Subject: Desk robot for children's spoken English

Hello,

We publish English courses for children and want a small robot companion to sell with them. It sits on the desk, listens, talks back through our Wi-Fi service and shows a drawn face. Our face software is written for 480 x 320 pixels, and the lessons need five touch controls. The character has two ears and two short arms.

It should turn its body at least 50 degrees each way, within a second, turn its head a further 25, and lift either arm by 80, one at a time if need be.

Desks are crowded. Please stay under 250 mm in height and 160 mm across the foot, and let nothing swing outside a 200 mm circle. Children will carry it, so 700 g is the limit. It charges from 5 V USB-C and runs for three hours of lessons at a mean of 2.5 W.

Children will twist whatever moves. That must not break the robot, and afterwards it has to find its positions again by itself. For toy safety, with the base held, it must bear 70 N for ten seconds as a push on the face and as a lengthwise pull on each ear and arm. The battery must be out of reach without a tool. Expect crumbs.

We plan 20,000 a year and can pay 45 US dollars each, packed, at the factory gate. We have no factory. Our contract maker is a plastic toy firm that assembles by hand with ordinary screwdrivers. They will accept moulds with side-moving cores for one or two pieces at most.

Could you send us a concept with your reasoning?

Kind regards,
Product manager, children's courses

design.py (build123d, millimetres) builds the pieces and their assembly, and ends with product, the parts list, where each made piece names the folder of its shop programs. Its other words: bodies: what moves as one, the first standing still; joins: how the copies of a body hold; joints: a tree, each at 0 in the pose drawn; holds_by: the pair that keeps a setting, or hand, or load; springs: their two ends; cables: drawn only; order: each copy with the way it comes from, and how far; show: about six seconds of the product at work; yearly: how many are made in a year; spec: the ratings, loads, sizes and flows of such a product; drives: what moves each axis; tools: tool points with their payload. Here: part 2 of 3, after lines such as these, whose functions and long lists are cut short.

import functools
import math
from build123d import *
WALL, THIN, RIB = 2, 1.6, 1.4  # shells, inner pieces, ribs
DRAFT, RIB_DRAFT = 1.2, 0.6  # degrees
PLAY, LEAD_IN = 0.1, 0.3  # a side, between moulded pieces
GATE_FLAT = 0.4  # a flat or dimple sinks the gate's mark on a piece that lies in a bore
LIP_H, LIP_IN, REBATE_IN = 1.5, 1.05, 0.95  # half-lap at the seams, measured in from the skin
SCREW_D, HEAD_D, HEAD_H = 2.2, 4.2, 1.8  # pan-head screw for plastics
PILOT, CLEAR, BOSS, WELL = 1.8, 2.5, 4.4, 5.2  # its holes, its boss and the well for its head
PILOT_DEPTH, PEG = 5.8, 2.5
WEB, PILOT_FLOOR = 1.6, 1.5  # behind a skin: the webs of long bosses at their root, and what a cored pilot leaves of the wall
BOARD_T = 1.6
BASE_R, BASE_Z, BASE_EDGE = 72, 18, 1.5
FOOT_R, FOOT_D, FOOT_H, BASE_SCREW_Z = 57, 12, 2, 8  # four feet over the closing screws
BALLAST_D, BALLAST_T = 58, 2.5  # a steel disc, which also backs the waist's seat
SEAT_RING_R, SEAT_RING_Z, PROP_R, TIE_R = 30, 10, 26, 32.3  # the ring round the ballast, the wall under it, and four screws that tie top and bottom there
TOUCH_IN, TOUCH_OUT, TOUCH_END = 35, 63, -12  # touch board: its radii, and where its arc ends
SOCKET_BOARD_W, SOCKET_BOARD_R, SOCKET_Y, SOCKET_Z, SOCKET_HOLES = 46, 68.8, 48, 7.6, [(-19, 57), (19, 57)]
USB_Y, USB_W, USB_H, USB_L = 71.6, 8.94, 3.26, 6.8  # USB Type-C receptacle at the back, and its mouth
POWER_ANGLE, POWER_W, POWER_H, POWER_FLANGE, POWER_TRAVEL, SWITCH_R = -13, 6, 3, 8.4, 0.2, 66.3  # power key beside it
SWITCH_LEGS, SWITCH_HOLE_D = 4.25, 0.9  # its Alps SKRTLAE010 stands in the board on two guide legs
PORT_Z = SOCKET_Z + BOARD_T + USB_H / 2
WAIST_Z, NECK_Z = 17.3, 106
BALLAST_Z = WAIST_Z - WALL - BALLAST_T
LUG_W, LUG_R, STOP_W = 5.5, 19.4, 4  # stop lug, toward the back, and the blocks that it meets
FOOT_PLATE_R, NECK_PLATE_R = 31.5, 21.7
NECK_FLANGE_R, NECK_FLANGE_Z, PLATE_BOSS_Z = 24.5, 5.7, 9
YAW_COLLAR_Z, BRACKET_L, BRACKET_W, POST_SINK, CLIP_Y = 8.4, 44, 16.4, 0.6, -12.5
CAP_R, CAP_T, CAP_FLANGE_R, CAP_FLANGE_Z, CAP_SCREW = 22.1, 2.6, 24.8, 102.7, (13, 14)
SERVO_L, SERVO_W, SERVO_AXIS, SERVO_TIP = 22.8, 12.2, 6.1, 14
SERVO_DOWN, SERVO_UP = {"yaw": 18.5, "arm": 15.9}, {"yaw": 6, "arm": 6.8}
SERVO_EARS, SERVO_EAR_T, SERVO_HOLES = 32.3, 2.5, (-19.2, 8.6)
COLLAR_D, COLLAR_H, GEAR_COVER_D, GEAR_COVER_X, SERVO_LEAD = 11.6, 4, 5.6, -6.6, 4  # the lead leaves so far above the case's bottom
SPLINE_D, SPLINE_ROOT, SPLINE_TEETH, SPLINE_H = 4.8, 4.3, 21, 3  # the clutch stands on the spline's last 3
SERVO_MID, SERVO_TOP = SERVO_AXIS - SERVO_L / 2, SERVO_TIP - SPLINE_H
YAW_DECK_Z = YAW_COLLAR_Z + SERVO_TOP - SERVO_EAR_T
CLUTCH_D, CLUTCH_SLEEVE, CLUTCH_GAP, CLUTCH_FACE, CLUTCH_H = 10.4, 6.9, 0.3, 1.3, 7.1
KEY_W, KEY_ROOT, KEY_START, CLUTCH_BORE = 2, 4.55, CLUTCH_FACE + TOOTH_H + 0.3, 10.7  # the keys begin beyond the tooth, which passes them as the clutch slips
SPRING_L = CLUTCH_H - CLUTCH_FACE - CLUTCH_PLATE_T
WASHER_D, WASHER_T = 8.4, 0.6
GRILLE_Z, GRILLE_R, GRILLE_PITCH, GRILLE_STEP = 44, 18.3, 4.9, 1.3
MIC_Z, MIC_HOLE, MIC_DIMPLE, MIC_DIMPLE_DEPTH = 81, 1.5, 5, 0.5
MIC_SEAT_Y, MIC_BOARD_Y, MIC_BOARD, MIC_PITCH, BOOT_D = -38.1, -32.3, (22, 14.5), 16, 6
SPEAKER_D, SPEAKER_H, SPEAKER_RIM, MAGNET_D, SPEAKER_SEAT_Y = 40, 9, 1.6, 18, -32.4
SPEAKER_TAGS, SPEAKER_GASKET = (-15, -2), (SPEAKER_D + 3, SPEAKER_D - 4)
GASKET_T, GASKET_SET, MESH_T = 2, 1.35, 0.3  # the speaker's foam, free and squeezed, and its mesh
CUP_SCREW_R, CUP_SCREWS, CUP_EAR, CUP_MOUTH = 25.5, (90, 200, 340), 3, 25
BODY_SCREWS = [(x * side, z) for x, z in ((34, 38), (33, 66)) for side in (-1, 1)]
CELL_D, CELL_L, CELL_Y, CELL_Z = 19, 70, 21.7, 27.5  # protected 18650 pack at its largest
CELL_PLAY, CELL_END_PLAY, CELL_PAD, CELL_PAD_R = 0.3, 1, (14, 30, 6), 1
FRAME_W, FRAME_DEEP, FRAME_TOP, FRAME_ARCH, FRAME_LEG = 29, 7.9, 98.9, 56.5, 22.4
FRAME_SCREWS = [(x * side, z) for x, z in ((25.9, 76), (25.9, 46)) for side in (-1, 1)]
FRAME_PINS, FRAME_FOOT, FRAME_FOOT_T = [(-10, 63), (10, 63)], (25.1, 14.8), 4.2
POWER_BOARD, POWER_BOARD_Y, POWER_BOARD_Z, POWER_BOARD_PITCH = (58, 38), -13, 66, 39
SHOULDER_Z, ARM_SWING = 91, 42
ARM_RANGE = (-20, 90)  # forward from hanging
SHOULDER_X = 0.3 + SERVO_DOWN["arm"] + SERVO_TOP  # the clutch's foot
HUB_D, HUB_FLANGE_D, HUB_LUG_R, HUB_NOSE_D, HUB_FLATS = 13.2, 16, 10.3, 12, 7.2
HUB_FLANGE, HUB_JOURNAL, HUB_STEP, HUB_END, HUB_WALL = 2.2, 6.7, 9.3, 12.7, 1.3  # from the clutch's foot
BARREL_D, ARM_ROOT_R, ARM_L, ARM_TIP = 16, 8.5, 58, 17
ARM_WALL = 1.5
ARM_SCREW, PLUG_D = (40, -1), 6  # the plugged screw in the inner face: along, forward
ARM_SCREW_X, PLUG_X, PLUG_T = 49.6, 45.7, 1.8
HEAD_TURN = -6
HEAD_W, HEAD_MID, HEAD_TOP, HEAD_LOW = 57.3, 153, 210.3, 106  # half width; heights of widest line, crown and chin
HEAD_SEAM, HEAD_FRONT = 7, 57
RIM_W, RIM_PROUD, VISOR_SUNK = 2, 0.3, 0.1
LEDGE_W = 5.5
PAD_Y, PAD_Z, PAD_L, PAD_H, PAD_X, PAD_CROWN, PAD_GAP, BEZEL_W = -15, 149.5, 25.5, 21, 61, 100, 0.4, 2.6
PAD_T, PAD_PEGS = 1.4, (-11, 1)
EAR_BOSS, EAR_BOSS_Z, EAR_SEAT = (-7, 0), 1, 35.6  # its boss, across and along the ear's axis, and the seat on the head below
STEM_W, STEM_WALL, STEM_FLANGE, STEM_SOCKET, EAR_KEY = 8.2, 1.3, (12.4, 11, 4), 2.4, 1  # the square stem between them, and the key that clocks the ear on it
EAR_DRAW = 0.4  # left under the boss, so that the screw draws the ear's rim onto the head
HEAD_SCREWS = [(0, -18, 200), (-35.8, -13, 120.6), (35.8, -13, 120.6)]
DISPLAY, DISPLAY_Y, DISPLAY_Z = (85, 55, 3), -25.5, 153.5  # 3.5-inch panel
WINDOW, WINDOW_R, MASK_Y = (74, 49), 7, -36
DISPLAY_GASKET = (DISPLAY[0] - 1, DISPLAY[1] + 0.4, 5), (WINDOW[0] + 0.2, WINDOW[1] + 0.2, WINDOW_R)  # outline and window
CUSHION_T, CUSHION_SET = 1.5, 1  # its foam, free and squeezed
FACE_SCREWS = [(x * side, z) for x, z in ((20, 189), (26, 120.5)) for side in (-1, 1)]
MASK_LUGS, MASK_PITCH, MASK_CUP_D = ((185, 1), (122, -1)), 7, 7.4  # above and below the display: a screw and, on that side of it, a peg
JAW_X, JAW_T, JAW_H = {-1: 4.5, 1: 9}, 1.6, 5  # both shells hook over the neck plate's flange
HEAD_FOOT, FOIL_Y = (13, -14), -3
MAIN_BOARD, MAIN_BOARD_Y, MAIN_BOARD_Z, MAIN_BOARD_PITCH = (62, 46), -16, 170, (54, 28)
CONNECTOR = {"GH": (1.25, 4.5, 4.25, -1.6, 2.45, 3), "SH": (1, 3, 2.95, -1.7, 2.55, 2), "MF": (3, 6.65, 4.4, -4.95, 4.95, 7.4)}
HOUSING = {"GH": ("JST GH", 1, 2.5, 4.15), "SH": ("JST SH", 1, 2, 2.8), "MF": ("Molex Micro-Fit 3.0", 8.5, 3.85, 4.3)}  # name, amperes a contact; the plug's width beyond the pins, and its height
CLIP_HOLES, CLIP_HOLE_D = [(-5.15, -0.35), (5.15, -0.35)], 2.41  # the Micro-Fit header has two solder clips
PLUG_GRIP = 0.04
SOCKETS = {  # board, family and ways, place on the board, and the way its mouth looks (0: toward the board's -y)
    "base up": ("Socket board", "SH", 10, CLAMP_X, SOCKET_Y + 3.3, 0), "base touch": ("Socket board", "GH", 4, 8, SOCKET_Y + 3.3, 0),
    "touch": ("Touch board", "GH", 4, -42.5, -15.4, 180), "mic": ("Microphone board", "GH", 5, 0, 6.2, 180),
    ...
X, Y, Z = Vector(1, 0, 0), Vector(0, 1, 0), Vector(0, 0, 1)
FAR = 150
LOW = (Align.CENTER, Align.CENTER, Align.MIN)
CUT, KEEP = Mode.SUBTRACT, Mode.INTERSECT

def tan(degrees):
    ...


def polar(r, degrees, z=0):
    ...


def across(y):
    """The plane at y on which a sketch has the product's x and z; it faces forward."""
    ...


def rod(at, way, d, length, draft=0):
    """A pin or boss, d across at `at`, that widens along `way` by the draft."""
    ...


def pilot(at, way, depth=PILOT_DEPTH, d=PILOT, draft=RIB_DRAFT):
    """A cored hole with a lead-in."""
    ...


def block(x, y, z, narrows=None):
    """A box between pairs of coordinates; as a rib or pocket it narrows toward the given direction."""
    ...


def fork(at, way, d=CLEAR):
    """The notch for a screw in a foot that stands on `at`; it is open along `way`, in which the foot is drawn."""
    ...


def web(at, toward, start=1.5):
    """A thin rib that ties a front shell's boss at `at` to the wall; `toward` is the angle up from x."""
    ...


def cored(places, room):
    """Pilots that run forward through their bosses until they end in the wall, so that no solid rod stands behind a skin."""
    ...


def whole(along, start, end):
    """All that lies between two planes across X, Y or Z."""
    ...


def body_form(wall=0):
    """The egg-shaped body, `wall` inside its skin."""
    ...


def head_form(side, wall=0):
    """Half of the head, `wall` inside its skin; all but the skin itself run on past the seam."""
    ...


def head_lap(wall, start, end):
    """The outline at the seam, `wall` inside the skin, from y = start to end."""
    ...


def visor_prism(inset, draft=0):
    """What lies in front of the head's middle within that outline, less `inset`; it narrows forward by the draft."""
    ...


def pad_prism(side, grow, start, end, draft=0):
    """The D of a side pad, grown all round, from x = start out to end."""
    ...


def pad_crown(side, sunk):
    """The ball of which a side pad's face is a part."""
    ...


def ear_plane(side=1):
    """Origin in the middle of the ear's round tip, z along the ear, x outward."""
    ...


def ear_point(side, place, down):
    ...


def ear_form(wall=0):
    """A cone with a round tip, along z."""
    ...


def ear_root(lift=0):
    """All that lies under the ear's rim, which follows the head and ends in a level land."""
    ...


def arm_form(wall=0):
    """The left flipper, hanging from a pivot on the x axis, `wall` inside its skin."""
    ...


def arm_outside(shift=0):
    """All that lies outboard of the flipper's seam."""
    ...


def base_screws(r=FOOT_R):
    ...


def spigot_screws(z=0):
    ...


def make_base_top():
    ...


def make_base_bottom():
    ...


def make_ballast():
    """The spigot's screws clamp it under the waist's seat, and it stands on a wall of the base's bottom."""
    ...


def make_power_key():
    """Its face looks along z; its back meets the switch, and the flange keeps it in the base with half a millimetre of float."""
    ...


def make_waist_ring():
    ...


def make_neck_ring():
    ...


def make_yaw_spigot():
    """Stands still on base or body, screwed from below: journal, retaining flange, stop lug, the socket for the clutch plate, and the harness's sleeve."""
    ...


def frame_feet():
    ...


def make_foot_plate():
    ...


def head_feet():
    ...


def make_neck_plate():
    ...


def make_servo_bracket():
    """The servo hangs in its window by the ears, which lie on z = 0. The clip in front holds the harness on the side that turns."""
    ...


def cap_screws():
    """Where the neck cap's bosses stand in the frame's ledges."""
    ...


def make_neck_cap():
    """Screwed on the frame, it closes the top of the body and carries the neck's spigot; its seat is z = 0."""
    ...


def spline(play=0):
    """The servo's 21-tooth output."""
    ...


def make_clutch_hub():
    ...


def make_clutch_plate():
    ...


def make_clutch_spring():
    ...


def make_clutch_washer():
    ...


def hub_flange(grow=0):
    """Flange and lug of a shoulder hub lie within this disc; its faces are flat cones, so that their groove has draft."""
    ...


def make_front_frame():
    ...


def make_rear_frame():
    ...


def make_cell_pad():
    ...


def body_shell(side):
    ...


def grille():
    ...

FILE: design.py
def cup_screws():
    return [Vector(p.X, SPEAKER_SEAT_Y + GASKET_SET + MESH_T + CUP_EAR, GRILLE_Z + p.Y) for p in (polar(CUP_SCREW_R, a) for a in CUP_SCREWS)]


def mic_screws():
    return [Vector(side * MIC_PITCH / 2, MIC_BOARD_Y, MIC_Z) for side in (-1, 1)]


def make_front_body():
    long = [Vector(x, -FRAME_DEEP, z) for x, z in BODY_SCREWS]
    with BuildPart() as shell:
        add(body_shell(-1))
        extrude(grille(), 12, taper=-0.5, mode=CUT)
        with BuildPart(mode=Mode.PRIVATE) as inside:
            add(rod((0, SPEAKER_SEAT_Y, GRILLE_Z), -Y, SPEAKER_D + 3.4, 15, RIB_DRAFT))  # the speaker's seat
            add(rod((0, SPEAKER_SEAT_Y - 15, GRILLE_Z), Y, SPEAKER_D - 0.2, 15, RIB_DRAFT), mode=CUT)
            add([rod(p, -Y, BOSS, 30, RIB_DRAFT) for p in long + cup_screws() + mic_screws()] + [web(p, 0 if p.X > 0 else 180) for p in long])
            add(rod((0, MIC_SEAT_Y + 2, MIC_Z), -Y, BOOT_D + 2.8, 8, DRAFT))  # the boot's socket
            add(body_form(1.3), mode=KEEP)
        add(inside.part)
        add(cored(long + cup_screws() + mic_screws(), body_form(PILOT_FLOOR)), mode=CUT)
        ball = (MIC_DIMPLE ** 2 / 4 + MIC_DIMPLE_DEPTH ** 2) / (2 * MIC_DIMPLE_DEPTH)
        face, normal = min(body_form().find_intersection_points(Axis((0, 0, MIC_Z), Y)), key=lambda hit: hit[0].Y)
        add([Solid.make_sphere(ball, Plane(face + normal * (ball - MIC_DIMPLE_DEPTH))), rod((0, MIC_SEAT_Y, MIC_Z), Y, BOOT_D + 0.3, 3), rod((0, MIC_SEAT_Y, MIC_Z), -Y, MIC_HOLE, 6)], mode=CUT)
    return shell.part


def body_wells(grow=0):
    return [rod((x, THIN - grow, z), Y, WELL + 1.6 * grow, 40, RIB_DRAFT) for x, z in BODY_SCREWS]


def make_rear_body():
    top, r, middle = CELL_Z + CELL_L + CELL_END_PLAY, CELL_D / 2 + CELL_PLAY, CELL_Y - CELL_PLAY + 0.05
    with BuildPart() as shell:
        add(body_shell(1))
        with BuildPart(mode=Mode.PRIVATE) as inside:  # the cell's cradle and its stop, both with a lead-in, and wells for the screws
            add([block((-r - 3.2, r + 3.2), (middle - 3, CELL_Y + 23), (z - THIN / 2, z + THIN / 2), -Y) for z in (CELL_Z + 14, top - 15)])
            with BuildSketch(Plane.XY.offset(CELL_Z)):
                with Locations((0, middle)):
                    Circle(r)
                    Polygon((-r, 0), (-r - 2, -4), (r + 2, -4), (r, 0), align=None)
            extrude(amount=CELL_L, mode=CUT)
            with BuildSketch(Plane.YZ):
                Polygon((CELL_Y + 2, CAP_FLANGE_Z - 1), (CELL_Y + 2, top + 1.6), (CELL_Y + 4.5, top), (CELL_Y + 20, top - 0.2), (CELL_Y + 20, CAP_FLANGE_Z - 1), align=None)
            stop = extrude(amount=6, both=True, mode=Mode.PRIVATE)
            add([stop & block((x - 0.75, x + 0.75), (CELL_Y, CELL_Y + 20), (top - 1, CAP_FLANGE_Z), -Y) for x in (-4, 4)])
            add(body_wells(THIN))
            add(body_form(0.6), mode=KEEP)
        add(inside.part)
        add(body_wells() + [rod((x, -1, z), Y, CLEAR, 4) for x, z in BODY_SCREWS], mode=CUT)
    return shell.part


def make_speaker_cup():
    """Its z runs backward from the speaker's face; the speaker's rim is glued on the step, and the front edge squeezes the gasket.
    Its back is open round the magnet, so that the whole body is the speaker's box."""
    r, back = SPEAKER_D / 2 + 2 * PLAY, SPEAKER_H - 1.4
    with BuildPart() as cup:
        with BuildSketch(Plane.XZ):
            Polygon((r + 0.05, -MESH_T), (r + 1.45, -MESH_T), (r + 1.5, CUP_EAR), (r + 1.45, CUP_EAR + THIN), (r - 3.5, 7.2), (CUP_MOUTH / 2, back + THIN), (CUP_MOUTH / 2, back), (r - 4.3, 5.8), (r - 1.9, 3.6),
                    (r - 1.8, SPEAKER_RIM), (r, SPEAKER_RIM), align=None)
        revolve(axis=Axis.Z)
        with BuildSketch(Plane.XY.offset(CUP_EAR)):
            with Locations(*[Rot(0, 0, -a) * Pos(CUP_SCREW_R, 0) for a in CUP_SCREWS]):
                Circle(3)
                Rectangle(CUP_SCREW_R - r - 0.5, 6, align=(Align.MAX, Align.CENTER))
                Circle(CLEAR / 2, mode=CUT)
        extrude(amount=THIN)
        add(rod((*SPEAKER_TAGS, 4), Z, 2.4, 10), mode=CUT)  # for the leads; a drop of glue holds them
    return cup.part


def flat_ring(outer, inner, thickness):
    with BuildPart() as ring:
        with BuildSketch():
            Circle(outer / 2)
            if inner:
                Circle(inner / 2, mode=CUT)
        extrude(amount=thickness)
    return ring.part


def make_speaker_gasket():
    return flat_ring(*SPEAKER_GASKET, GASKET_T)


def make_speaker_mesh():
    return flat_ring(SPEAKER_D, 0, MESH_T)


def make_mic_boot():
    long = MIC_BOARD_Y - MIC_SEAT_Y + 0.8  # it is squeezed by an eighth
    with BuildPart() as boot:
        with BuildSketch(Plane.XZ):
            Polygon((1, 0), (BOOT_D / 2, 0), (BOOT_D / 2 - 0.1, long - 1.2), (2, long), (0.9, long), align=None)
        revolve(axis=Axis.Z)
    return boot.part


# ---------------------------------------------------------------- flippers


def flatted(d, flats):
    """A circle with two flats."""
    with BuildSketch() as shape:
        Circle(d / 2)
        Rectangle(FAR, flats, mode=KEEP)
    return shape.sketch.face()


def make_shoulder_hub():
    """Along z from the clutch's foot; the stop lug points to -x."""
    r, bore, inside = HUB_D / 2, CLUTCH_BORE / 2, HUB_STEP - HUB_WALL
    with BuildPart() as hub:
        with BuildSketch(Plane.XZ):
            Polygon((0, CLUTCH_GAP + 1), (r, CLUTCH_GAP + 1), (r - 0.08, HUB_STEP - LEAD_IN), (r - 0.08 - LEAD_IN, HUB_STEP), (0, HUB_STEP), align=None)
        revolve(axis=Axis.Z)
        extrude(flatted(HUB_NOSE_D, HUB_FLATS).translate(Z * HUB_STEP), HUB_END - HUB_STEP, taper=RIB_DRAFT)
        chamfer(hub.faces().sort_by(Axis.Z)[-1].edges(), LEAD_IN)
        with BuildSketch(mode=Mode.PRIVATE) as flange:
            Rectangle(FAR, LUG_W, align=(Align.MAX, Align.CENTER))
            Circle(HUB_LUG_R, mode=KEEP)
            Circle(HUB_FLANGE_D / 2)
        add(Solid.extrude(flange.sketch.face(), Z * HUB_STEP) & hub_flange())
        with BuildSketch(Plane.XZ):
            Polygon((0, CLUTCH_GAP), (bore + LEAD_IN, CLUTCH_GAP), (bore + 0.03, CLUTCH_GAP + LEAD_IN), (bore - 0.05, inside), (CLEAR / 2, inside), (CLEAR / 2, HUB_END), (0, HUB_END), align=None)
        revolve(axis=Axis.Z, mode=CUT)
        extrude(flatted(2 * (KEY_ROOT - PLAY), HEAD_D + 0.6).translate(Z * inside), HUB_END - HUB_STEP, taper=RIB_DRAFT, mode=CUT)  # room for both screws' heads
        add([block((side * KEY_ROOT, side * (bore + 0.4)), (-KEY_W / 2 + 0.03, KEY_W / 2 - 0.03), (KEY_START, inside + 0.5)) for side in (-1, 1)])
    return hub.part


def arm_screw(x):
    return Vector(x, -ARM_SCREW[1], -ARM_SCREW[0])


def arm_socket():
    """What the shoulder hub takes out of the flipper's barrel, keyed to the middle of the range."""
    axis = Rot(sum(ARM_RANGE) / 2, 0, 0) * Plane((SHOULDER_X, 0, 0), x_dir=Z, z_dir=X).location
    return [pilot((SHOULDER_X + HUB_JOURNAL + 2 * PLAY, 0, 0), X, HUB_STEP - HUB_JOURNAL - 2 * PLAY, HUB_D + 1.5 * PLAY, 1),
            axis * Solid.extrude(flatted(HUB_NOSE_D + PLAY, HUB_FLATS + PLAY).translate(Z * (HUB_STEP - 1)), Z * 5)]


@functools.cache
def make_inner_flipper():
    start, web = SHOULDER_X + HUB_JOURNAL + 2 * PLAY, SHOULDER_X + HUB_END - 0.4
    with BuildPart() as half:
        add([arm_form(), rod((start, 0, 0), X, BARREL_D - 0.3, 14, DRAFT)])
        add([arm_form(ARM_WALL), rod((web, 0, 0), X, BARREL_D - 3.4, 12, DRAFT), arm_outside()], mode=CUT)
        add(rod(arm_screw(ARM_SCREW_X + ARM_WALL), -X, PLUG_D + 2.4, ARM_SCREW_X + ARM_WALL - PLUG_X - 0.8, DRAFT))
        add([rod(arm_screw(ARM_SCREW_X), -X, HEAD_D + 0.5, 8, DRAFT), rod(arm_screw(PLUG_X + PLUG_T), -X, PLUG_D + PLAY, 6, DRAFT)], mode=CUT)  # the screw's well, stepped for the plug
        add(arm_socket() + [rod(arm_screw(PLUG_X), X, CLEAR, 8), rod(arm_screw(ARM_SCREW_X + ARM_WALL - 0.4), X, BOSS + 2 * PLAY, 1)], mode=CUT)
    return half.part


@functools.cache
def make_outer_flipper():
    bosses = [Vector(SHOULDER_X + HUB_END, 0, 0), arm_screw(ARM_SCREW_X + ARM_WALL - 0.4)]
    with BuildPart() as half:
        add(arm_form())
        add(arm_form(ARM_WALL), mode=CUT)
        add(arm_outside(), mode=KEEP)
        add([rod(p, X, BOSS, 9, RIB_DRAFT) - (rod(p + X * 4, X, 2 * BOSS, 9) - arm_form(ARM_WALL / 2)) for p in bosses])  # they end within the wall
        add([pilot(p, X, depth) for p, depth in zip(bosses, (5.7, 5.9))], mode=CUT)
    return half.part


def make_right_inner_flipper():
    with BuildPart() as half:
        add(mirror(make_inner_flipper(), Plane.YZ, mode=Mode.PRIVATE))
    return half.part


def make_right_outer_flipper():
    with BuildPart() as half:
        add(mirror(make_outer_flipper(), Plane.YZ, mode=Mode.PRIVATE))
    return half.part


def make_screw_plug():
    with BuildPart() as plug:
        Cylinder(PLUG_D / 2, PLUG_T, align=LOW)
        chamfer(plug.edges().filter_by(GeomType.CIRCLE), LEAD_IN)
        add(rod(Z * (PLUG_T - GATE_FLAT), Z, PLUG_D / 2, GATE_FLAT, 30), mode=CUT)  # the gate's dimple, in its back
    return plug.part


# ---------------------------------------------------------------- head


def neck_opening():
    """Round, and open straight back to the seam in the front shell."""
    r = NECK_PLATE_R + 2 * PLAY
    with BuildPart() as opening:
        with BuildSketch(Plane.XY.offset(HEAD_LOW - 30)):
            Circle(r)
            Rectangle(2 * r, HEAD_SEAM, align=(Align.CENTER, Align.MIN))
        extrude(amount=34.8)
    return opening.part


def pad_pegs(side, d):
    return [rod((side * (HEAD_W - 5), y, PAD_Z), X * side, d, 10) for y in PAD_PEGS]


def jaws(side):
    """Two ribs of the front (-1) or rear shell that hook over the neck plate's flange."""
    flange, tip = NECK_Z + NECK_FLANGE_Z, math.sqrt((NECK_PLATE_R + 0.4) ** 2 - (JAW_X[side] - JAW_T / 2) ** 2)
    with BuildPart() as ribs:
        add([block((x - JAW_T / 2, x + JAW_T / 2), (side * tip, side * (tip + 23)), (HEAD_LOW - 2, flange + JAW_H), -Y * side) for x in (-JAW_X[side], JAW_X[side])])
        add(rod((0, 0, flange - PLAY), Z, 2 * (NECK_FLANGE_R + PLAY), THIN + 2 * PLAY), mode=CUT)
    return ribs.part


def make_front_head():
    frame = [Vector(x, DISPLAY_Y + DISPLAY[2] - THIN, z) for x, z in FACE_SCREWS]
    long = [Vector(p) for p in HEAD_SCREWS]
    with BuildPart() as shell:
        add(head_form(-1))
        for side in (-1, 1):  # bezels of the side pads; their tails lie over the rear shell
            with BuildPart(mode=Mode.PRIVATE) as bezel:
                add(pad_prism(side, BEZEL_W - 1, HEAD_W - 5, PAD_X, 12))
                add(pad_crown(side, 0.4), mode=KEEP)
                add(head_lap(-PLAY, HEAD_SEAM, FAR), mode=CUT)
            add(bezel.part)
            add(pad_prism(side, PAD_GAP, HEAD_W - 5, PAD_X + 1) - pad_crown(side, PAD_T), mode=CUT)
        room = head_form(-1, WALL) - (visor_prism(-THIN, -DRAFT) - head_form(-1, WALL + THIN))  # leaves the visor's ledge
        add([room, head_lap(REBATE_IN, HEAD_SEAM - LIP_H - 0.2, HEAD_SEAM + 0.01)], mode=CUT)
        add([visor_prism(-0.05, -RIB_DRAFT) - head_form(-1, WALL - PLAY), visor_prism(LEDGE_W)], mode=CUT)
        with BuildPart(mode=Mode.PRIVATE) as inside:
            add([rod(p, -Y, BOSS, 30, RIB_DRAFT) for p in frame + long] + [jaws(-1)])
            add([web(p, math.degrees(math.atan2(p.Z - HEAD_MID, p.X))) for p in long] + [web(p, 90 if p.Z > HEAD_MID else -90, 5.5) for p in frame])
            add(head_form(-1, 1.3), mode=KEEP)
        add(inside.part)
        add(cored(frame + long, head_form(-1, PILOT_FLOOR)) + [neck_opening()] + pad_pegs(-1, PEG) + pad_pegs(1, PEG), mode=CUT)
    return shell.part


def head_wells(grow=0):
    return [rod((x, y + THIN - grow, z), Y, WELL + 1.6 * grow, 65, RIB_DRAFT) for x, y, z in HEAD_SCREWS]


def ear_seat(side, d, start, end):
    """A plug along y at an ear's stem, between two planes square to the ear."""
    at, axis = ear_point(side, EAR_BOSS, EAR_SEAT), ear_plane(side).z_dir
    return rod(at - Y * 15, Y, d, 30) & rod(at + axis * start, axis, 40, end - start)


def stem_plane(side):
    """Origin on the outside of an ear's seat, z along the ear, x square to y."""
    axis = ear_plane(side).z_dir
    return Plane(ear_point(side, EAR_BOSS, EAR_SEAT), x_dir=Y.cross(axis), z_dir=axis)


def stem_hole(side):
    """The opening along y for an ear's stem, which comes through aslant."""
    stem = stem_plane(side)
    with BuildSketch(Plane(stem.from_local_coords((0, 0, -WALL / 2)) - Y * 7, x_dir=stem.x_dir, z_dir=Y)) as hole:
        RectangleRounded(STEM_W + 2 * PLAY, STEM_W * stem.z_dir.Y + WALL * abs(stem.y_dir.Y) + 2 * PLAY, 1)
    return Solid.extrude(hole.sketch.face(), Y * 14) & ear_seat(side, 13, -WALL - 1, 1)


def make_rear_head():
    with BuildPart() as shell:
        add([head_form(1), head_lap(LIP_IN, HEAD_SEAM - LIP_H, HEAD_SEAM)])
        add(head_form(1, WALL), mode=CUT)
        with BuildPart(mode=Mode.PRIVATE) as inside:
            add([jaws(1)] + head_wells(THIN))
            add(head_form(1, 0.6) + whole(Y, -FAR, HEAD_SEAM), mode=KEEP)
        add(inside.part)
        for side in (-1, 1):
            add(ear_seat(side, 14.5, -WALL, WALL))
            add([ear_seat(side, 11.5, 0, 6), stem_hole(side)], mode=CUT)
        add(head_wells() + [rod((x, y - 1, z), Y, CLEAR, 4) for x, y, z in HEAD_SCREWS] + [neck_opening()], mode=CUT)
    return shell.part


@functools.cache
def make_ear():
    """Along z from the middle of its tip; its rim follows the back of the head, and its short boss stands in the stem."""
    boss = ear_plane().location.inverse() * stem_plane(1).offset(EAR_SEAT + EAR_BOSS_Z).location
    with BuildPart() as ear:
        add(ear_form())
        add(ear_form(THIN), mode=CUT)
        add(ear_root(), mode=CUT)
        with BuildPart(mode=Mode.PRIVATE) as inside:
            add([rod(boss.position, Z, BOSS - 0.2, 14, RIB_DRAFT), boss * block((-EAR_KEY / 2 - PLAY, EAR_KEY / 2 + PLAY), (-STEM_W / 2, STEM_W / 2), (0.3, 14), -Z)])
            add(ear_form(1), mode=KEEP)
        add(inside.part)
        add(pilot(boss.position, Z, 14) & ear_form(1.25), mode=CUT)
    return ear.part


def make_ear_stem():
    """A square tube from its flange inside the head to the ear's boss; one screw draws ear, head and stem together."""
    foot, end = -WALL - THIN, EAR_SEAT + EAR_BOSS_Z - EAR_DRAW
    with BuildPart() as stem:
        with BuildSketch(Plane.XY.offset(foot)):
            RectangleRounded(*STEM_FLANGE)
        extrude(amount=THIN)
        for width, corner, start, stop, mode in ((STEM_W, 1.8, -WALL, end + STEM_SOCKET, Mode.ADD), (STEM_W - 2 * STEM_WALL, 1, foot, end - THIN, CUT)):
            for z, less in ((start, 0), (stop, (stop - start) * tan(RIB_DRAFT))):
                with BuildSketch(Plane.XY.offset(z)):
                    RectangleRounded(width - 2 * less, width - 2 * less, corner - less)
            loft(ruled=True, mode=mode)
        chamfer(stem.faces().sort_by(Axis.Z)[-1].edges(), LEAD_IN)
        add([rod(Z * foot, Z, CLEAR, FAR), pilot(Z * (end + STEM_SOCKET), -Z, STEM_SOCKET, BOSS + PLAY), block((-EAR_KEY / 2 - PLAY, EAR_KEY / 2 + PLAY), (-STEM_W, STEM_W), (end, end + STEM_SOCKET))], mode=CUT)
    return stem.part


def make_right_ear():
    with BuildPart() as ear:
        add(mirror(make_ear(), Plane.XZ, mode=Mode.PRIVATE))
    return ear.part


def make_visor():
    with BuildPart() as visor:
        add(visor_prism(RIM_W + PLAY, RIB_DRAFT) & head_form(-1, VISOR_SUNK))
        add(head_form(-1, WALL - PLAY), mode=CUT)
    return visor.part


def make_visor_rim():
    with BuildPart() as rim:
        add(visor_prism(PLAY, DRAFT) & head_form(-1, -RIM_PROUD))
        add([visor_prism(RIM_W - 0.05, -RIB_DRAFT), head_form(-1, WALL - PLAY)], mode=CUT)
    return rim.part


@functools.cache
def make_side_pad():
    with BuildPart() as pad:
        add(pad_prism(1, 0, HEAD_W - 5, PAD_X + 1) & pad_crown(1, 0))
        add(pad_crown(1, PAD_T), mode=CUT)
        add([peg & pad_crown(1, 0.5) & whole(X, HEAD_W - 2.5, FAR) for peg in pad_pegs(1, PEG - PLAY)])
    return pad.part


def make_right_side_pad():
    with BuildPart() as pad:
        add(mirror(make_side_pad(), Plane.YZ, mode=Mode.PRIVATE))
    return pad.part


def face_plate(y, top):
    """Outline shared by head frame and mask: the display, and lugs for their screws."""
    with BuildSketch(across(y)) as plate:
        with Locations((0, DISPLAY_Z)):
            RectangleRounded(DISPLAY[0] + 3, DISPLAY[1] + 3, 9)
        for x, z in FACE_SCREWS:
            with Locations((x, z)):
                Circle(top / 2)
                Rectangle(top, 8, align=(Align.CENTER, Align.MAX if z > DISPLAY_Z else Align.MIN))
        with Locations(*[(0, z) for z, _ in MASK_LUGS]):
            RectangleRounded(MASK_PITCH + 6, 8, 2)
    return plate.sketch


def mask_posts(pegs=False):
    """Where the mask is screwed, or pegged, to the head frame."""
    return [Vector((side if pegs else -side) * MASK_PITCH / 2, DISPLAY_Y + DISPLAY[2], z) for z, side in MASK_LUGS]


def make_display_mask():
    back, frame = DISPLAY_Y - CUSHION_SET, DISPLAY_Y + DISPLAY[2]
    with BuildPart() as mask:
        extrude(face_plate(back, MASK_CUP_D + 0.8), THIN)
        with BuildSketch(across(back - THIN)):
            with Locations((0, DISPLAY_Z)):
                RectangleRounded(WINDOW[0] + 3.6, WINDOW[1] + 3.6, WINDOW_R + 1.8)
        extrude(amount=back - THIN - MASK_Y, taper=DRAFT)
        with BuildSketch(across(MASK_Y)):
            with Locations((0, DISPLAY_Z)):
                RectangleRounded(WINDOW[0] + 0.5, WINDOW[1] + 0.5, WINDOW_R + 0.25)
        extrude(amount=MASK_Y - back, taper=DRAFT, mode=CUT)
        add([rod((x, frame, z), -Y, MASK_CUP_D, frame - back + 0.5, DRAFT) for x, z in FACE_SCREWS])  # cups that take the shell's bosses, with a funnel
        for x, z in FACE_SCREWS:
            add([rod((x, frame - THIN, z), -Y, BOSS + 3 * PLAY, 6, DRAFT), rod((x, back - THIN + 1, z), -Y, BOSS + 3 * PLAY, 1.2, 42), rod((x, frame, z), -Y, CLEAR, 2)], mode=CUT)
        add([rod(p, -Y, BOSS, frame - back + 0.5, DRAFT) for p in mask_posts()] + [rod(p + Y * 2.4, -Y, PEG - 0.3, frame - back + 2.9, DRAFT) for p in mask_posts(pegs=True)])
        add([pilot(p, -Y, 6, draft=0) for p in mask_posts()], mode=CUT)
    return mask.part


def make_display_gasket():
    with BuildPart() as gasket:
        with BuildSketch():
            RectangleRounded(*DISPLAY_GASKET[0])
            RectangleRounded(*DISPLAY_GASKET[1], mode=CUT)
        extrude(amount=CUSHION_T)
    return gasket.part


def main_board_screws():
    return [Vector(sx * MAIN_BOARD_PITCH[0] / 2, MAIN_BOARD_Y, MAIN_BOARD_Z - 6 + sz * MAIN_BOARD_PITCH[1] / 2) for sz in (-1, 1) for sx in (-1, 1)]


def make_head_frame():
    front, foot_z = DISPLAY_Y + DISPLAY[2], NECK_Z + PLATE_BOSS_Z
    w, h = DISPLAY[0] / 2 + 2 * PLAY, DISPLAY[1] / 2 + 2 * PLAY
    with BuildPart() as frame:
        extrude(face_plate(front, 7), -THIN)
        with BuildSketch(across(front)):  # windows between the ribs
            with Locations((0, DISPLAY_Z)), GridLocations(0, 24, 1, 2):
                RectangleRounded(12, 20, 3)
        extrude(amount=-THIN, mode=CUT)
        add(block((-HEAD_FOOT[0] - 5, HEAD_FOOT[0] + 5), (front, front + THIN), (foot_z, DISPLAY_Z - h)))
        add(block((-JAW_X[-1] - 2, JAW_X[-1] + 2), (front, front + THIN), (foot_z, NECK_Z + NECK_FLANGE_Z + JAW_H + 0.8)), mode=CUT)  # for the front shell's jaws
        for s in (-1, 1):
            add(block((s * w, s * (w + 1.2)), (front, DISPLAY_Y + 0.5), (DISPLAY_Z + 9, DISPLAY_Z + 19)))  # ribs that locate the display
            add(block((s * w, s * (w + 1.2)), (front, DISPLAY_Y + 0.5), (DISPLAY_Z - 19, DISPLAY_Z - 9)))
            add(block((-14, 14), (front, DISPLAY_Y + 0.5), (DISPLAY_Z + s * h, DISPLAY_Z + s * (h + 1.2))))
            x, tip = s * HEAD_FOOT[0], HEAD_FOOT[1] + 2.6
            with BuildPart(mode=Mode.PRIVATE) as foot:  # between two gussets
                add(block((x - 4.9, x + 4.9), (front + 0.5, tip), (foot_z, foot_z + WALL + 0.08), Y))
                add([block((x + k * 3.3, x + k * 4.8), (front + 0.5, tip), (foot_z + 1, DISPLAY_Z), Y) for k in (-1, 1)])
                with BuildSketch(Plane.YZ):
                    Polygon((front, DISPLAY_Z - 10), (tip, foot_z + 3), (tip, FAR + 10), (front, FAR + 10), align=None)
                extrude(amount=FAR, both=True, mode=CUT)
                add([block((x + k * 3.35, x + k * 4.75), (front + 0.5, MAIN_BOARD_Y - 0.5), (foot_z + 1, DISPLAY_Z + h + 1), Y) for k in (-1, 1)])  # they run on as ribs to the top
                add(fork((x, HEAD_FOOT[1], foot_z), Y), mode=CUT)
            add(foot.part)
        add([rod(p, -Y, BOSS, MAIN_BOARD_Y - front - 0.5, DRAFT) for p in main_board_screws()])
        add([pilot(p, -Y, 5.5) for p in main_board_screws()] + [rod((x, front, z), Y, CLEAR, THIN) for x, z in FACE_SCREWS], mode=CUT)
        add([rod(p, Y, CLEAR, THIN) for p in mask_posts()] + [pilot(p, Y, THIN, PEG, 0) for p in mask_posts(pegs=True)], mode=CUT)
        add(block((w - 5, w - 2), (front, front + THIN), (MAIN_BOARD_Z - 12, MAIN_BOARD_Z)), mode=CUT)  # for the display's flat cable
    return frame.part


# ---------------------------------------------------------------- boards


def board(outline, holes):
    with BuildPart() as plate:
        with BuildSketch():
            add(outline)
            for x, y, d in holes:
                with Locations((x, y)):
                    Circle(d / 2, mode=CUT)
        extrude(amount=BOARD_T)
    return plate.part


def make_socket_board():
    with BuildSketch() as outline:
        Circle(SOCKET_BOARD_R)
        with Locations((0, SOCKET_Y)):
            Rectangle(SOCKET_BOARD_W, FAR, align=(Align.CENTER, Align.MIN), mode=KEEP)
            Rectangle(12, USB_Y - 1.2 - SOCKET_Y, align=(Align.CENTER, Align.MIN))
        fillet(outline.vertices(), 0.6)
    legs = [(SWITCH * Pos(side * SWITCH_LEGS / 2, 0)).position for side in (-1, 1)]
    return board(outline.sketch, [(x, y, CLEAR) for x, y in SOCKET_HOLES] + [(p.X, p.Y, SWITCH_HOLE_D) for p in legs])


def make_touch_board():
    """Its electrodes lie on the underside, which is stuck under the base's top; two of the base's bosses locate it."""
    with BuildSketch() as outline:
        Circle(TOUCH_OUT)
        Circle(TOUCH_IN, mode=CUT)
        with Locations((0, TOUCH_END)):
            Rectangle(FAR, FAR, align=(Align.CENTER, Align.MAX), mode=KEEP)
        fillet(outline.vertices(), 1)
    return board(outline.sketch, [(p.X, p.Y, BOSS + 0.6) for p in base_screws()[2:]])

def make_power_board():
    with BuildSketch() as outline:
        RectangleRounded(*POWER_BOARD, 1)
    at = SOCKETS["cell"][3:5]
    return board(outline.sketch, [(side * POWER_BOARD_PITCH / 2, 0, CLEAR) for side in (-1, 1)] + [(at[0] + x, at[1] + y, CLIP_HOLE_D) for x, y in CLIP_HOLES])


def make_microphone_board():
    with BuildSketch() as outline:
        with Locations((0, MIC_BOARD[1] / 2 - 5)):
            RectangleRounded(*MIC_BOARD, 2)
    return board(outline.sketch, [(side * MIC_PITCH / 2, 0, CLEAR) for side in (-1, 1)] + [(0, 0, 0.5)])


def make_main_board():
    with BuildSketch() as outline:
        RectangleRounded(*MAIN_BOARD, 2)
    return board(outline.sketch, [(p.X, p.Z - MAIN_BOARD_Z, CLEAR) for p in main_board_screws()])


# ---------------------------------------------------------------- bought pieces


def make_servo_case(kind="yaw"):
    """The underside of the ears is z = 0, the output's axis is z."""
    down, up = SERVO_DOWN[kind], SERVO_UP[kind]
    with BuildPart() as case:
        with BuildSketch(Plane.XY.offset(-down)):
            with Locations((SERVO_MID, 0)):
                RectangleRounded(SERVO_L, SERVO_W, 0.6)
        extrude(amount=down + up)
        with BuildSketch():
            with Locations((SERVO_MID, 0)):
                RectangleRounded(SERVO_EARS, SERVO_W, 1)
            with Locations(*[(x, 0) for x in SERVO_HOLES]):
                Circle(SCREW_D / 2 + 0.05, mode=CUT)
        extrude(amount=SERVO_EAR_T)
        with BuildSketch(Plane.XY.offset(up)):
            Circle(COLLAR_D / 2)
            with Locations((GEAR_COVER_X, 0)):
                Circle(GEAR_COVER_D / 2)
        extrude(amount=COLLAR_H)
        add(rod((0, 0, up + COLLAR_H), -Z, SPLINE_D + 0.1, 2), mode=CUT)
    return case.part


def make_servo_output(kind="yaw"):
    """From the clutch's foot; tapped M2."""
    collar = SERVO_UP[kind] + COLLAR_H - SERVO_TOP
    with BuildPart() as output:
        extrude(spline().translate(Z * collar), SPLINE_H - collar)
        add(rod((0, 0, collar), -Z, SPLINE_D, 2))
        add(rod((0, 0, SPLINE_H), -Z, 2, SPLINE_H + 1.2), mode=CUT)
    return output.part


def pan_head(part, d, high):
    """Rounds a screw's head and sinks the cross recess."""
    with BuildPart() as head:
        add(part)
        fillet(head.edges().group_by(Axis.Z)[-1], 0.4 * high)
        add([block((-d / 4, d / 4), (-0.25, 0.25), (high / 3, high)).rotate(Axis.Z, a) for a in (0, 90)], mode=CUT)
    return head.part


@functools.cache
def make_tapping_screw(length):
    with BuildPart() as screw:
        with BuildSketch(Plane.XZ):
            Polygon((0, -length), (0.2, -length), (SCREW_D / 2, 1.76 - length), (SCREW_D / 2, 0), (HEAD_D / 2, 0), (HEAD_D / 2, HEAD_H), (0, HEAD_H), align=None)
        revolve(axis=Axis.Z)
    return pan_head(screw.part, HEAD_D, HEAD_H)


def make_clutch_screw():
    with BuildPart() as screw:  # ISO 7045 M2 x 8
        with BuildSketch(Plane.XZ):
            Polygon((0, -8), (0.75, -8), (1, -7.75), (1, 0), (2, 0), (2, 1.6), (0, 1.6), align=None)
        revolve(axis=Axis.Z)
    return pan_head(screw.part, 4, 1.6)


def make_foot():
    with BuildPart() as foot:
        Cone(FOOT_D / 2 - 0.95, FOOT_D / 2, FOOT_H, align=(Align.CENTER, Align.CENTER, Align.MAX))
    return foot.part


def make_speaker_basket():
    """Its z runs backward from the rim's face."""
    r = SPEAKER_D / 2
    with BuildPart() as basket:
        with BuildSketch(Plane.XZ):
            Polygon((r - 2.6, 0), (r, 0), (r, SPEAKER_RIM), (r - 2.4, SPEAKER_RIM), (MAGNET_D / 2 + 2, 5), (MAGNET_D / 2, 5), (MAGNET_D / 2, SPEAKER_H - 0.5), (MAGNET_D / 2 - 0.5, SPEAKER_H),
                    (0, SPEAKER_H), (0, 4.4), (MAGNET_D / 2 + 1.8, 4.4), (r - 2.6, 1), align=None)
        revolve(axis=Axis.Z)
        add([rod(polar(13.5, a, 2), Z, 3.5, 4) for a in (0, 60, 120, 240, 300)], mode=CUT)  # vents
        add(block((SPEAKER_TAGS[0] - 1.2, SPEAKER_TAGS[0] + 1.2), (SPEAKER_TAGS[1] - 3, SPEAKER_TAGS[1] + 3), (2.9, 3.8)))  # solder tags
    return basket.part


def make_speaker_cone():
    r = SPEAKER_D / 2 - 2.6
    with BuildPart() as cone:
        with BuildSketch(Plane.XZ):
            Polygon((r, 0.3), (r, 0.6), (r - 2, 0.6), (6, 3.4), (3, 2.3), (0, 2), (0, 1.7), (3, 2), (6, 3.1), (r - 2, 0.3), align=None)
        revolve(axis=Axis.Z)
    return cone.part


def make_cell():
    with BuildPart() as cell:
        Cylinder(CELL_D / 2, CELL_L, align=LOW)
        fillet(cell.edges().filter_by(GeomType.CIRCLE), 0.8)
    return cell.part


def make_display():
    with BuildPart() as panel:
        with BuildSketch():
            RectangleRounded(*DISPLAY[:2], 1)
        extrude(amount=DISPLAY[2])
    return panel.part


def make_crown_foil():
    with BuildPart() as foil:
        add(head_form(-1, WALL) & block((-12, 12), (FOIL_Y - 7, FOIL_Y + 7), (HEAD_MID, HEAD_TOP)))
        add(head_form(-1, WALL + 0.3), mode=CUT)
    return foil.part


def make_usb_socket():
    """On the board at z = 0, its mouth at y = 0."""
    with BuildPart() as socket:
        with BuildSketch(across(0)):
            with Locations((0, USB_H / 2)):
                RectangleRounded(USB_W, USB_H, 1.4)
        extrude(amount=USB_L)
        with BuildSketch(across(0)):
            with Locations((0, USB_H / 2)):
                RectangleRounded(8.34, 2.56, 1.2)
                Rectangle(6.69, 0.7, mode=CUT)
        extrude(amount=USB_L - 0.6, mode=CUT)
    return socket.part


def make_switch_body():
    with BuildPart() as body:
        add(block((-2.25, 2.25), (-1.35, 1.2), (0, 3.3)))
        with GridLocations(SWITCH_LEGS, 0, 2, 1):  # guide legs
            Box(0.25, 0.6, 0.5, align=(Align.CENTER, Align.CENTER, Align.MAX))
        add(block((-1.05, 1.05), (0.7 - POWER_TRAVEL, 1.2), (1, 2.3)), mode=CUT)
    return body.part


def make_switch_button():
    with BuildPart() as button:
        add(block((-1, 1), (0.7, 2.05), (1.05, 2.25)))
    return button.part


def plug_body(family, ways, start, end, grip=0):
    """A plug's outline between two places along its way in, with the rib that keys it."""
    pitch, more, high = CONNECTOR[family][:3]
    half = (pitch * (ways - 1) + more) / 2 - 1 + grip / 2
    return block((-half, half), (-start, -end), (0.6, high - 1.2)) + block((-1, 1), (-start, -end), (0.6, high - 0.6))


@functools.cache
def make_socket(family, ways):
    pitch, more, high, back, front, _ = CONNECTOR[family]
    half = (pitch * (ways - 1) + more) / 2
    with BuildPart() as socket:
        add(block((-half, half), (-back, -front), (0, high)))
        add(plug_body(family, ways, back + 1, front), mode=CUT)
        if family == "MF":
            add([block((x - 0.25, x + 0.25), (y - 1.1, y + 1.1), (-BOARD_T - 1, 0.3)) for x, y in CLIP_HOLES])
    return socket.part


@functools.cache
def make_plug(family, ways):
    pitch, _, _, back, front, out = CONNECTOR[family]
    half, high = (pitch * (ways - 1) + HOUSING[family][2]) / 2, HOUSING[family][3]
    with BuildPart() as plug:
        add([plug_body(family, ways, back + 1, front + 1, PLUG_GRIP), block((-half, half), (-front - 0.2, -front - out), (PLAY, PLAY + high))])
        with BuildSketch(across(-front - out)):  # mouths of its contacts
            with Locations((0, PLAY + high / 2)), GridLocations(pitch, 0, ways, 1):
                Rectangle(0.7 * pitch, 0.45 * high)
        extrude(amount=-0.4, mode=CUT)
    return plug.part


# ---------------------------------------------------------------- places


def facing(at, z, x=None):
    return Plane(origin=at, x_dir=x, z_dir=z).location


HOME, HEAD = Location(), Rot(0, 0, HEAD_TURN)
WAIST, NECK = Pos(0, 0, WAIST_Z), Pos(0, 0, NECK_Z)
ARM = Pos(0, 0, SHOULDER_Z) * Rot(-ARM_SWING, 0, 0)
YAW_COLLAR = facing(Z * YAW_COLLAR_Z, -Z, X)
SIDES = {"left": 1, "right": -1}
COLLARS = {"waist": WAIST * YAW_COLLAR, "neck": HEAD * NECK * YAW_COLLAR, **{arm: facing((s * SHOULDER_X, 0, SHOULDER_Z), X * s, Z) for arm, s in SIDES.items()}}
OUTPUTS = {"waist": WAIST * YAW_COLLAR, "neck": NECK * YAW_COLLAR,
           **{arm: ARM * Rot(sum(ARM_RANGE) / 2, 0, 0) * facing((s * SHOULDER_X, 0, 0), X * s, Z) for arm, s in SIDES.items()}}
BOARDS = {"Socket board": Pos(0, 0, SOCKET_Z), "Touch board": facing(Z * (BASE_Z - WALL), -Z, -X), "Power board": facing((0, POWER_BOARD_Y, POWER_BOARD_Z), -Y, X),
          "Microphone board": facing((0, MIC_BOARD_Y, MIC_Z), Y, -X), "Main board": HEAD * facing((0, MAIN_BOARD_Y, MAIN_BOARD_Z), Y, -X)}
SPEAKER = facing((0, SPEAKER_SEAT_Y + GASKET_SET + MESH_T, GRILLE_Z), Y, X)
POWER = Rot(0, 0, POWER_ANGLE)
SWITCH = POWER * Pos(0, SWITCH_R, SOCKET_Z + BOARD_T)
MATED = {name: BOARDS[on] * Location((x, y, BOARD_T), (0, 0, turn)) for name, (on, _, _, x, y, turn) in SOCKETS.items()}


def under_heads(points, out, through, frame=HOME):
    """Screws whose heads lie `through` beyond the mouths of their holes, toward `out`."""
    return [frame * facing(Vector(p) + out * through, out) for p in points]


SCREWS = {  # length, the body that they ride on, places
    "base": (6.5, "base", under_heads([p + Z * BASE_SCREW_Z for p in base_screws()], -Z, THIN)),
    "ties": (6.5, "base", under_heads([p + Z * BASE_SCREW_Z for p in base_screws(TIE_R)], -Z, THIN)),
    "socket board": (6.5, "base", under_heads([(x, y, SOCKET_Z) for x, y in SOCKET_HOLES], Z, BOARD_T)),
    "waist spigot": (9.5, "base", under_heads(spigot_screws(), -Z, WALL + BALLAST_T, WAIST)),
    "neck spigot": (9.5, "body", under_heads(spigot_screws(), -Z, CAP_T, NECK)),
    **{f"{joint} {name}": (length, on, under_heads([(x, 0, YAW_DECK_Z)], Z, through, at)) for joint, on, at in (("waist", "body", WAIST), ("neck", "head", HEAD * NECK))
       for name, length, x, through in (("bracket", 6.5, -SERVO_HOLES[0], 0), ("far ear", 9.5, SERVO_HOLES[0], SERVO_EAR_T), ("near ear", 9.5, SERVO_HOLES[1], SERVO_EAR_T))},
    "frame": (13, "body", under_heads([(x, 0, z) for x, z in FRAME_SCREWS], Y, FRAME_DEEP)),
    "frame feet": (9.5, "body", under_heads(frame_feet(), Z, FRAME_FOOT_T, WAIST)),
    "cap": (9.5, "body", under_heads(cap_screws(), -Z, FRAME_FOOT_T + PLAY - POST_SINK)),
    "power board": (6.5, "body", under_heads([(side * POWER_BOARD_PITCH / 2, POWER_BOARD_Y, POWER_BOARD_Z) for side in (-1, 1)], -Y, BOARD_T)),
    "cup": (6.5, "body", under_heads(cup_screws(), Y, THIN)),
    "microphone": (6.5, "body", under_heads(mic_screws(), Y, BOARD_T)),
    "body": (16, "body", under_heads([(x, 0, z) for x, z in BODY_SCREWS], Y, THIN)),
    **{f"{arm} hub": (6.5, arm, under_heads([(s * (SHOULDER_X + HUB_END), 0, 0)], -X * s, HUB_WALL, ARM)) for arm, s in SIDES.items()},
    **{f"{arm} flipper": (6.5, arm, under_heads([arm_screw(s * ARM_SCREW_X)], -X * s, 0, ARM)) for arm, s in SIDES.items()},
    "head feet": (6.5, "head", under_heads(head_feet(), Z, WALL, HEAD * NECK)),
    "mask": (6.5, "head", under_heads(mask_posts(), Y, THIN, HEAD)),
    "face": (9.5, "head", under_heads([(x, DISPLAY_Y + DISPLAY[2], z) for x, z in FACE_SCREWS], Y, THIN, HEAD)),
    "main board": (6.5, "head", under_heads(main_board_screws(), Y, BOARD_T, HEAD)),
    **{f"{arm} ear": (9.5, "head", under_heads([ear_point(s, EAR_BOSS, -EAR_BOSS_Z)], -ear_plane(s).z_dir, EAR_DRAW + THIN, HEAD)) for arm, s in SIDES.items()},
    "head": (9.5, "head", under_heads(HEAD_SCREWS, Y, THIN, HEAD)),
}


def screws_of(length):
    return [place * make_tapping_screw(length) for size, _, places in SCREWS.values() if size == length for place in places]


def mated(make, family, ways):
    return [MATED[name] * make(family, ways) for name, socket in SOCKETS.items() if socket[1:3] == (family, ways)]


if __name__ == "__main__":
    servo_case, servo_output, clutch_hub, clutch_plate, spring = make_servo_case(), make_servo_output(), make_clutch_hub(), make_clutch_plate(), make_clutch_spring()
    washer, clutch_screw, spigot, bracket, hub, plug, foot = make_clutch_washer(), make_clutch_screw(), make_yaw_spigot(), make_servo_bracket(), make_shoulder_hub(), make_screw_plug(), make_foot()
    arm_servo_case, arm_servo_output, stem = make_servo_case("arm"), make_servo_output("arm"), make_ear_stem()
    spring_seat = Pos(0, 0, CLUTCH_H - SPRING_L)
    assembly = Compound(children=[
        HOME * make_base_top(),  # Base top-1
        HOME * make_base_bottom(),  # Base bottom-1
        Pos(0, 0, BALLAST_Z) * make_ballast(),  # Ballast-1
        *[Pos(p + Z * FOOT_H) * foot for p in base_screws()],  # Foot
        BOARDS["Touch board"] * make_touch_board(),  # Touch board-1
        BOARDS["Socket board"] * make_socket_board(),  # Socket board-1
        Pos(0, USB_Y, SOCKET_Z + BOARD_T) * make_usb_socket(),  # USB socket-1
        SWITCH * make_switch_body(),  # Switch body-1
        SWITCH * make_switch_button(),  # Switch button-1
        POWER * facing((0, SWITCH_R + 3.05, PORT_Z), Y, X) * make_power_key(),  # Power key-1
        WAIST * make_waist_ring(),  # Waist ring-1
        WAIST * make_foot_plate(),  # Foot plate-1
        NECK * make_neck_cap(),  # Neck cap-1
        NECK * make_neck_ring(),  # Neck ring-1
        HEAD * NECK * make_neck_plate(),  # Neck plate-1
        *[at * spigot for at in (WAIST, NECK)],  # Yaw spigot
        *[at * Pos(0, 0, YAW_DECK_Z) * bracket for at in (WAIST, HEAD * NECK)],  # Servo bracket
        *[COLLARS[joint] * Pos(0, 0, -SERVO_TOP) * servo_case for joint in ("waist", "neck")],  # Servo case
        *[OUTPUTS[joint] * servo_output for joint in ("waist", "neck")],  # Servo output
        *[COLLARS[arm] * Pos(0, 0, -SERVO_TOP) * arm_servo_case for arm in SIDES],  # Arm servo case
        *[OUTPUTS[arm] * arm_servo_output for arm in SIDES],  # Arm servo output
        *[at * clutch_hub for at in OUTPUTS.values()],  # Clutch hub
        *[at * clutch_plate for at in OUTPUTS.values()],  # Clutch plate
        *[OUTPUTS[joint] * spring_seat * spring for joint in ("waist", "neck")],  # Yaw spring
        *[OUTPUTS[arm] * spring_seat * spring for arm in SIDES],  # Arm spring
        *[at * Pos(0, 0, CLUTCH_H) * washer for at in OUTPUTS.values()],  # Clutch washer
        *[at * Pos(0, 0, CLUTCH_H + WASHER_T) * clutch_screw for at in OUTPUTS.values()],  # Clutch screw
        HOME * make_front_frame(),  # Front frame-1
        HOME * make_rear_frame(),  # Rear frame-1
        BOARDS["Power board"] * make_power_board(),  # Power board-1
        facing((0, FRAME_DEEP, FRAME_ARCH + 1 + CELL_PAD[1] / 2), Y, X) * make_cell_pad(),  # Cell pad-1
        Pos(0, CELL_Y, CELL_Z) * make_cell(),  # Cell-1
        HOME * make_front_body(),  # Front body-1
        HOME * make_rear_body(),  # Rear body-1
        facing((0, SPEAKER_SEAT_Y, GRILLE_Z), Y, X) * make_speaker_gasket(),  # Speaker gasket-1
        SPEAKER * Pos(0, 0, -MESH_T) * make_speaker_mesh(),  # Speaker mesh-1
        SPEAKER * make_speaker_basket(),  # Speaker basket-1
        SPEAKER * make_speaker_cone(),  # Speaker cone-1
        SPEAKER * make_speaker_cup(),  # Speaker cup-1
        facing((0, MIC_SEAT_Y, MIC_Z), Y, X) * make_mic_boot(),  # Microphone boot-1
        BOARDS["Microphone board"] * make_microphone_board(),  # Microphone board-1
        *[OUTPUTS[arm] * hub for arm in SIDES],  # Shoulder hub
        ARM * make_inner_flipper(),  # Left inner flipper-1
        ARM * make_outer_flipper(),  # Left outer flipper-1
        ARM * make_right_inner_flipper(),  # Right inner flipper-1
        ARM * make_right_outer_flipper(),  # Right outer flipper-1
        *[ARM * facing(arm_screw(s * PLUG_X), X * s) * plug for s in SIDES.values()],  # Screw plug
        HEAD * make_head_frame(),  # Head frame-1
        HEAD * facing((0, DISPLAY_Y, DISPLAY_Z), Y, X) * make_display(),  # Display-1
        HEAD * facing((0, DISPLAY_Y - CUSHION_SET, DISPLAY_Z), Y, X) * make_display_gasket(),  # Display gasket-1
        HEAD * make_display_mask(),  # Display mask-1
        BOARDS["Main board"] * make_main_board(),  # Main board-1
        HEAD * make_front_head(),  # Front head-1
        HEAD * make_visor_rim(),  # Visor rim-1
        HEAD * make_visor(),  # Visor-1
        HEAD * make_side_pad(),  # Left side pad-1
        HEAD * make_right_side_pad(),  # Right side pad-1
        HEAD * make_crown_foil(),  # Crown foil-1
        HEAD * make_rear_head(),  # Rear head-1
        HEAD * ear_plane(1).location * make_ear(),  # Left ear-1
        HEAD * ear_plane(-1).location * make_right_ear(),  # Right ear-1
        *[HEAD * stem_plane(s).location * stem for s in SIDES.values()],  # Ear stem
        *screws_of(6.5),  # Screw 6.5
        *screws_of(9.5),  # Screw 9.5
        *screws_of(13),  # Screw 13
        *screws_of(16),  # Screw 16
        *mated(make_socket, "GH", 2),  # Socket GH2
        *mated(make_socket, "GH", 3),  # Socket GH3
        *mated(make_socket, "GH", 4),  # Socket GH4
        *mated(make_socket, "GH", 5),  # Socket GH5
        *mated(make_socket, "SH", 10),  # Socket SH10
        *mated(make_socket, "SH", 12),  # Socket SH12
        *mated(make_socket, "MF", 3),  # Socket MF3
        *mated(make_plug, "GH", 2),  # Plug GH2
        *mated(make_plug, "GH", 3),  # Plug GH3
        *mated(make_plug, "GH", 4),  # Plug GH4
        *mated(make_plug, "GH", 5),  # Plug GH5
        *mated(make_plug, "SH", 10),  # Plug SH10
        *mated(make_plug, "SH", 12),  # Plug SH12
        *mated(make_plug, "MF", 3),  # Plug MF3
    ])


# ---------------------------------------------------------------- the product


def screws(*roles):
    """Names of the screws that do these jobs."""
    counts, names = {}, []
    for role, (length, _, places) in SCREWS.items():
        for _ in places:
            counts[length] = counts.get(length, 0) + 1
            names += [f"Screw {length}-{counts[length]}"] * (role in roles)
    return names


def connector(half, name):
    """Name of the "Socket" or the "Plug" of a connection."""
    kind = SOCKETS[name][1:3]
    return f"{half} {kind[0]}{kind[1]}-{[other for other in SOCKETS if SOCKETS[other][1:3] == kind].index(name) + 1}"


def on_board(name):
    return [socket for socket in SOCKETS if SOCKETS[socket][0] == name]


def ones(*pieces):
    return [f"{piece}-1" for piece in pieces]


NUMBER = {joint: k + 1 for k, joint in enumerate(OUTPUTS)}
SERVOS = {"waist": ("Servo case-1", "Servo output-1"), "neck": ("Servo case-2", "Servo output-2"), "left": ("Arm servo case-1", "Arm servo output-1"), "right": ("Arm servo case-2", "Arm servo output-2")}
SPRINGS = {"waist": "Yaw spring-1", "neck": "Yaw spring-2", "left": "Arm spring-1", "right": "Arm spring-2"}
DRIVEN = {"waist": "base", "neck": "body", "left": "left", "right": "right"}  # the body that each servo's output is keyed to


def clutch(joint):
    k = NUMBER[joint]
    return [SERVOS[joint][1], f"Clutch hub-{k}", f"Clutch plate-{k}", SPRINGS[joint], f"Clutch washer-{k}", f"Clutch screw-{k}"]


def riding(body, boards=()):
    """Screws, clutches, boards and connectors that move with a body."""
    return (screws(*[role for role in SCREWS if SCREWS[role][1] == body]) + [copy for joint in DRIVEN if DRIVEN[joint] == body for copy in clutch(joint)]
            + ones(*boards) + [connector(half, socket) for name in boards for socket in on_board(name) for half in ("Socket", "Plug")])


def towards(frame, way):
    return (frame * Pos(way)).position - frame.position


def put(copies, way, travel=30, frame=HOME):
    return {"put": [copies] if isinstance(copies, str) else copies, "from": towards(frame, way), "travel": travel}


def drive_in(*roles):
    return [put(screws(role), Z, SCREWS[role][0] + 2, SCREWS[role][2][0]) for role in roles]


def plug_in(*names):
    return [put(connector("Plug", name), -Y, 9.5 if name == "cell" else 5.5, MATED[name]) for name in names]


def group(name, first, *steps):
    return {"group": name, "steps": [{"put": [first] if isinstance(first, str) else first}, *steps]}


def fitted_board(name, *more):
    return group(name, f"{name}-1", *[put(copies, Z, 10, BOARDS[name]) for copies in ([connector("Socket", socket) for socket in on_board(name)], *more)])


def servo(joint):
    return group(f"{joint} servo", list(SERVOS[joint]), *[put(copy, Z, 12, OUTPUTS[joint]) for copy in clutch(joint)[1:]])


def yaw_joint(joint, ring, plate, *backing):
    k = NUMBER[joint]
    return [put(ring, Z), put(plate, Z), put(f"Yaw spigot-{k}", Z), *backing, *drive_in(f"{joint} spigot"), put(f"Servo bracket-{k}", Z), *drive_in(f"{joint} bracket"),
            put(f"@{joint} servo", Z, 40), *drive_in(f"{joint} far ear", f"{joint} near ear")]


def flipper(arm):
    k, out, name = NUMBER[arm] - 2, X * SIDES[arm], arm.capitalize()
    return group(f"{arm} flipper", f"{name} outer flipper-1", put(f"{name} inner flipper-1", -out), *drive_in(f"{arm} flipper"), put(f"Screw plug-{k}", -out, 8),
                 put(f"Shoulder hub-{k}", -out), *drive_in(f"{arm} hub"), put(f"@{arm} servo", -out))


def via(body, at, way, frame=HOME):
    return [body, (frame * Pos(at)).position, towards(frame, Vector(way).normalized())]


def at_plug(body, name, arriving=False):
    family = SOCKETS[name][1]
    return via(body, (0, -sum(CONNECTOR[family][-2:]), PLAY + HOUSING[family][3] / 2), Y if arriving else -Y, MATED[name])


def servo_lead(body, joint):
    return via(body, (SERVO_AXIS, 0, SERVO_LEAD - SERVO_DOWN["arm" if joint in SIDES else "yaw"] - SERVO_TOP), X, COLLARS[joint])


def lead(d, finish, *through):
    return {"d": d, "finish": finish, "through": list(through)}


def wires(d, colours, start, end, *through):
    """Wires side by side, which lie along `start` at the first point and along `end` at the last."""
    sides = [way.cross(start + (end - start) * k / (len(through) - 1)).cross(way).normalized() for k, (_, _, way) in enumerate(through)]
    return [lead(d, f"{colour} plastic", *[[body, at + side * (k - (len(colours) - 1) / 2) * (d + 0.1), way] for (body, at, way), side in zip(through, sides)]) for k, colour in enumerate(colours)]


def moulded(name, material="ABS", finish="white plastic", folder=None):
    return {name: {"folder": folder or name.lower().replace(" ", "_"), "material": material, "finish": finish}}


def sold(what, material, finish, grams, **more):
    return {"bought": what, "material": material, "finish": finish, "grams": grams, **more}


SERVO, ARM_SERVO = "micro servo MG90S, metal gears, potentiometer, 4.8 to 6 V 0.8 A, 0.18 N m", "micro servo SG90, nylon gears, potentiometer, 4.8 to 6 V 0.65 A, 0.18 N m"
SPLINE_THREAD = [{"male": False, "d": 2, "pitch": 0.4, "from": [0, 0, SPLINE_H], "to": [0, 0, -1.2]}]  # in the SG90 the screw forms it
SWITCH_NAME, SPEAKER_NAME = "side-push tactile switch SKRTLAE010, 1.6 N", "loudspeaker 40 x 9, neodymium, 4 ohm, 3 W"
SERVO_WIRES = ("brown", "red", "orange")
LEAD_Y, LEAD_Z = POWER_BOARD_Y - BOARD_T - 2.2, YAW_COLLAR_Z + SERVO_TOP + SERVO_DOWN["yaw"] - SERVO_LEAD  # the plugs' plane on the power board; a yaw servo's lead above its seat

product = {
    "name": "Pika English-learning desk robot",
    "yearly": 20000,
    "pieces": {
        **{name: piece for shell in ("Base top", "Base bottom", "Power key", "Front body", "Rear body", "Left inner flipper", "Left outer flipper", "Right inner flipper", "Right outer flipper",
                                     "Screw plug", "Front head", "Rear head", "Left ear", "Right ear", "Left side pad", "Right side pad") for name, piece in moulded(shell).items()},
        **{name: piece for inner in ("Foot plate", "Neck cap", "Neck plate", "Servo bracket", "Front frame", "Rear frame", "Head frame", "Ear stem") for name, piece in moulded(inner, "PC-ABS", "grey plastic").items()},
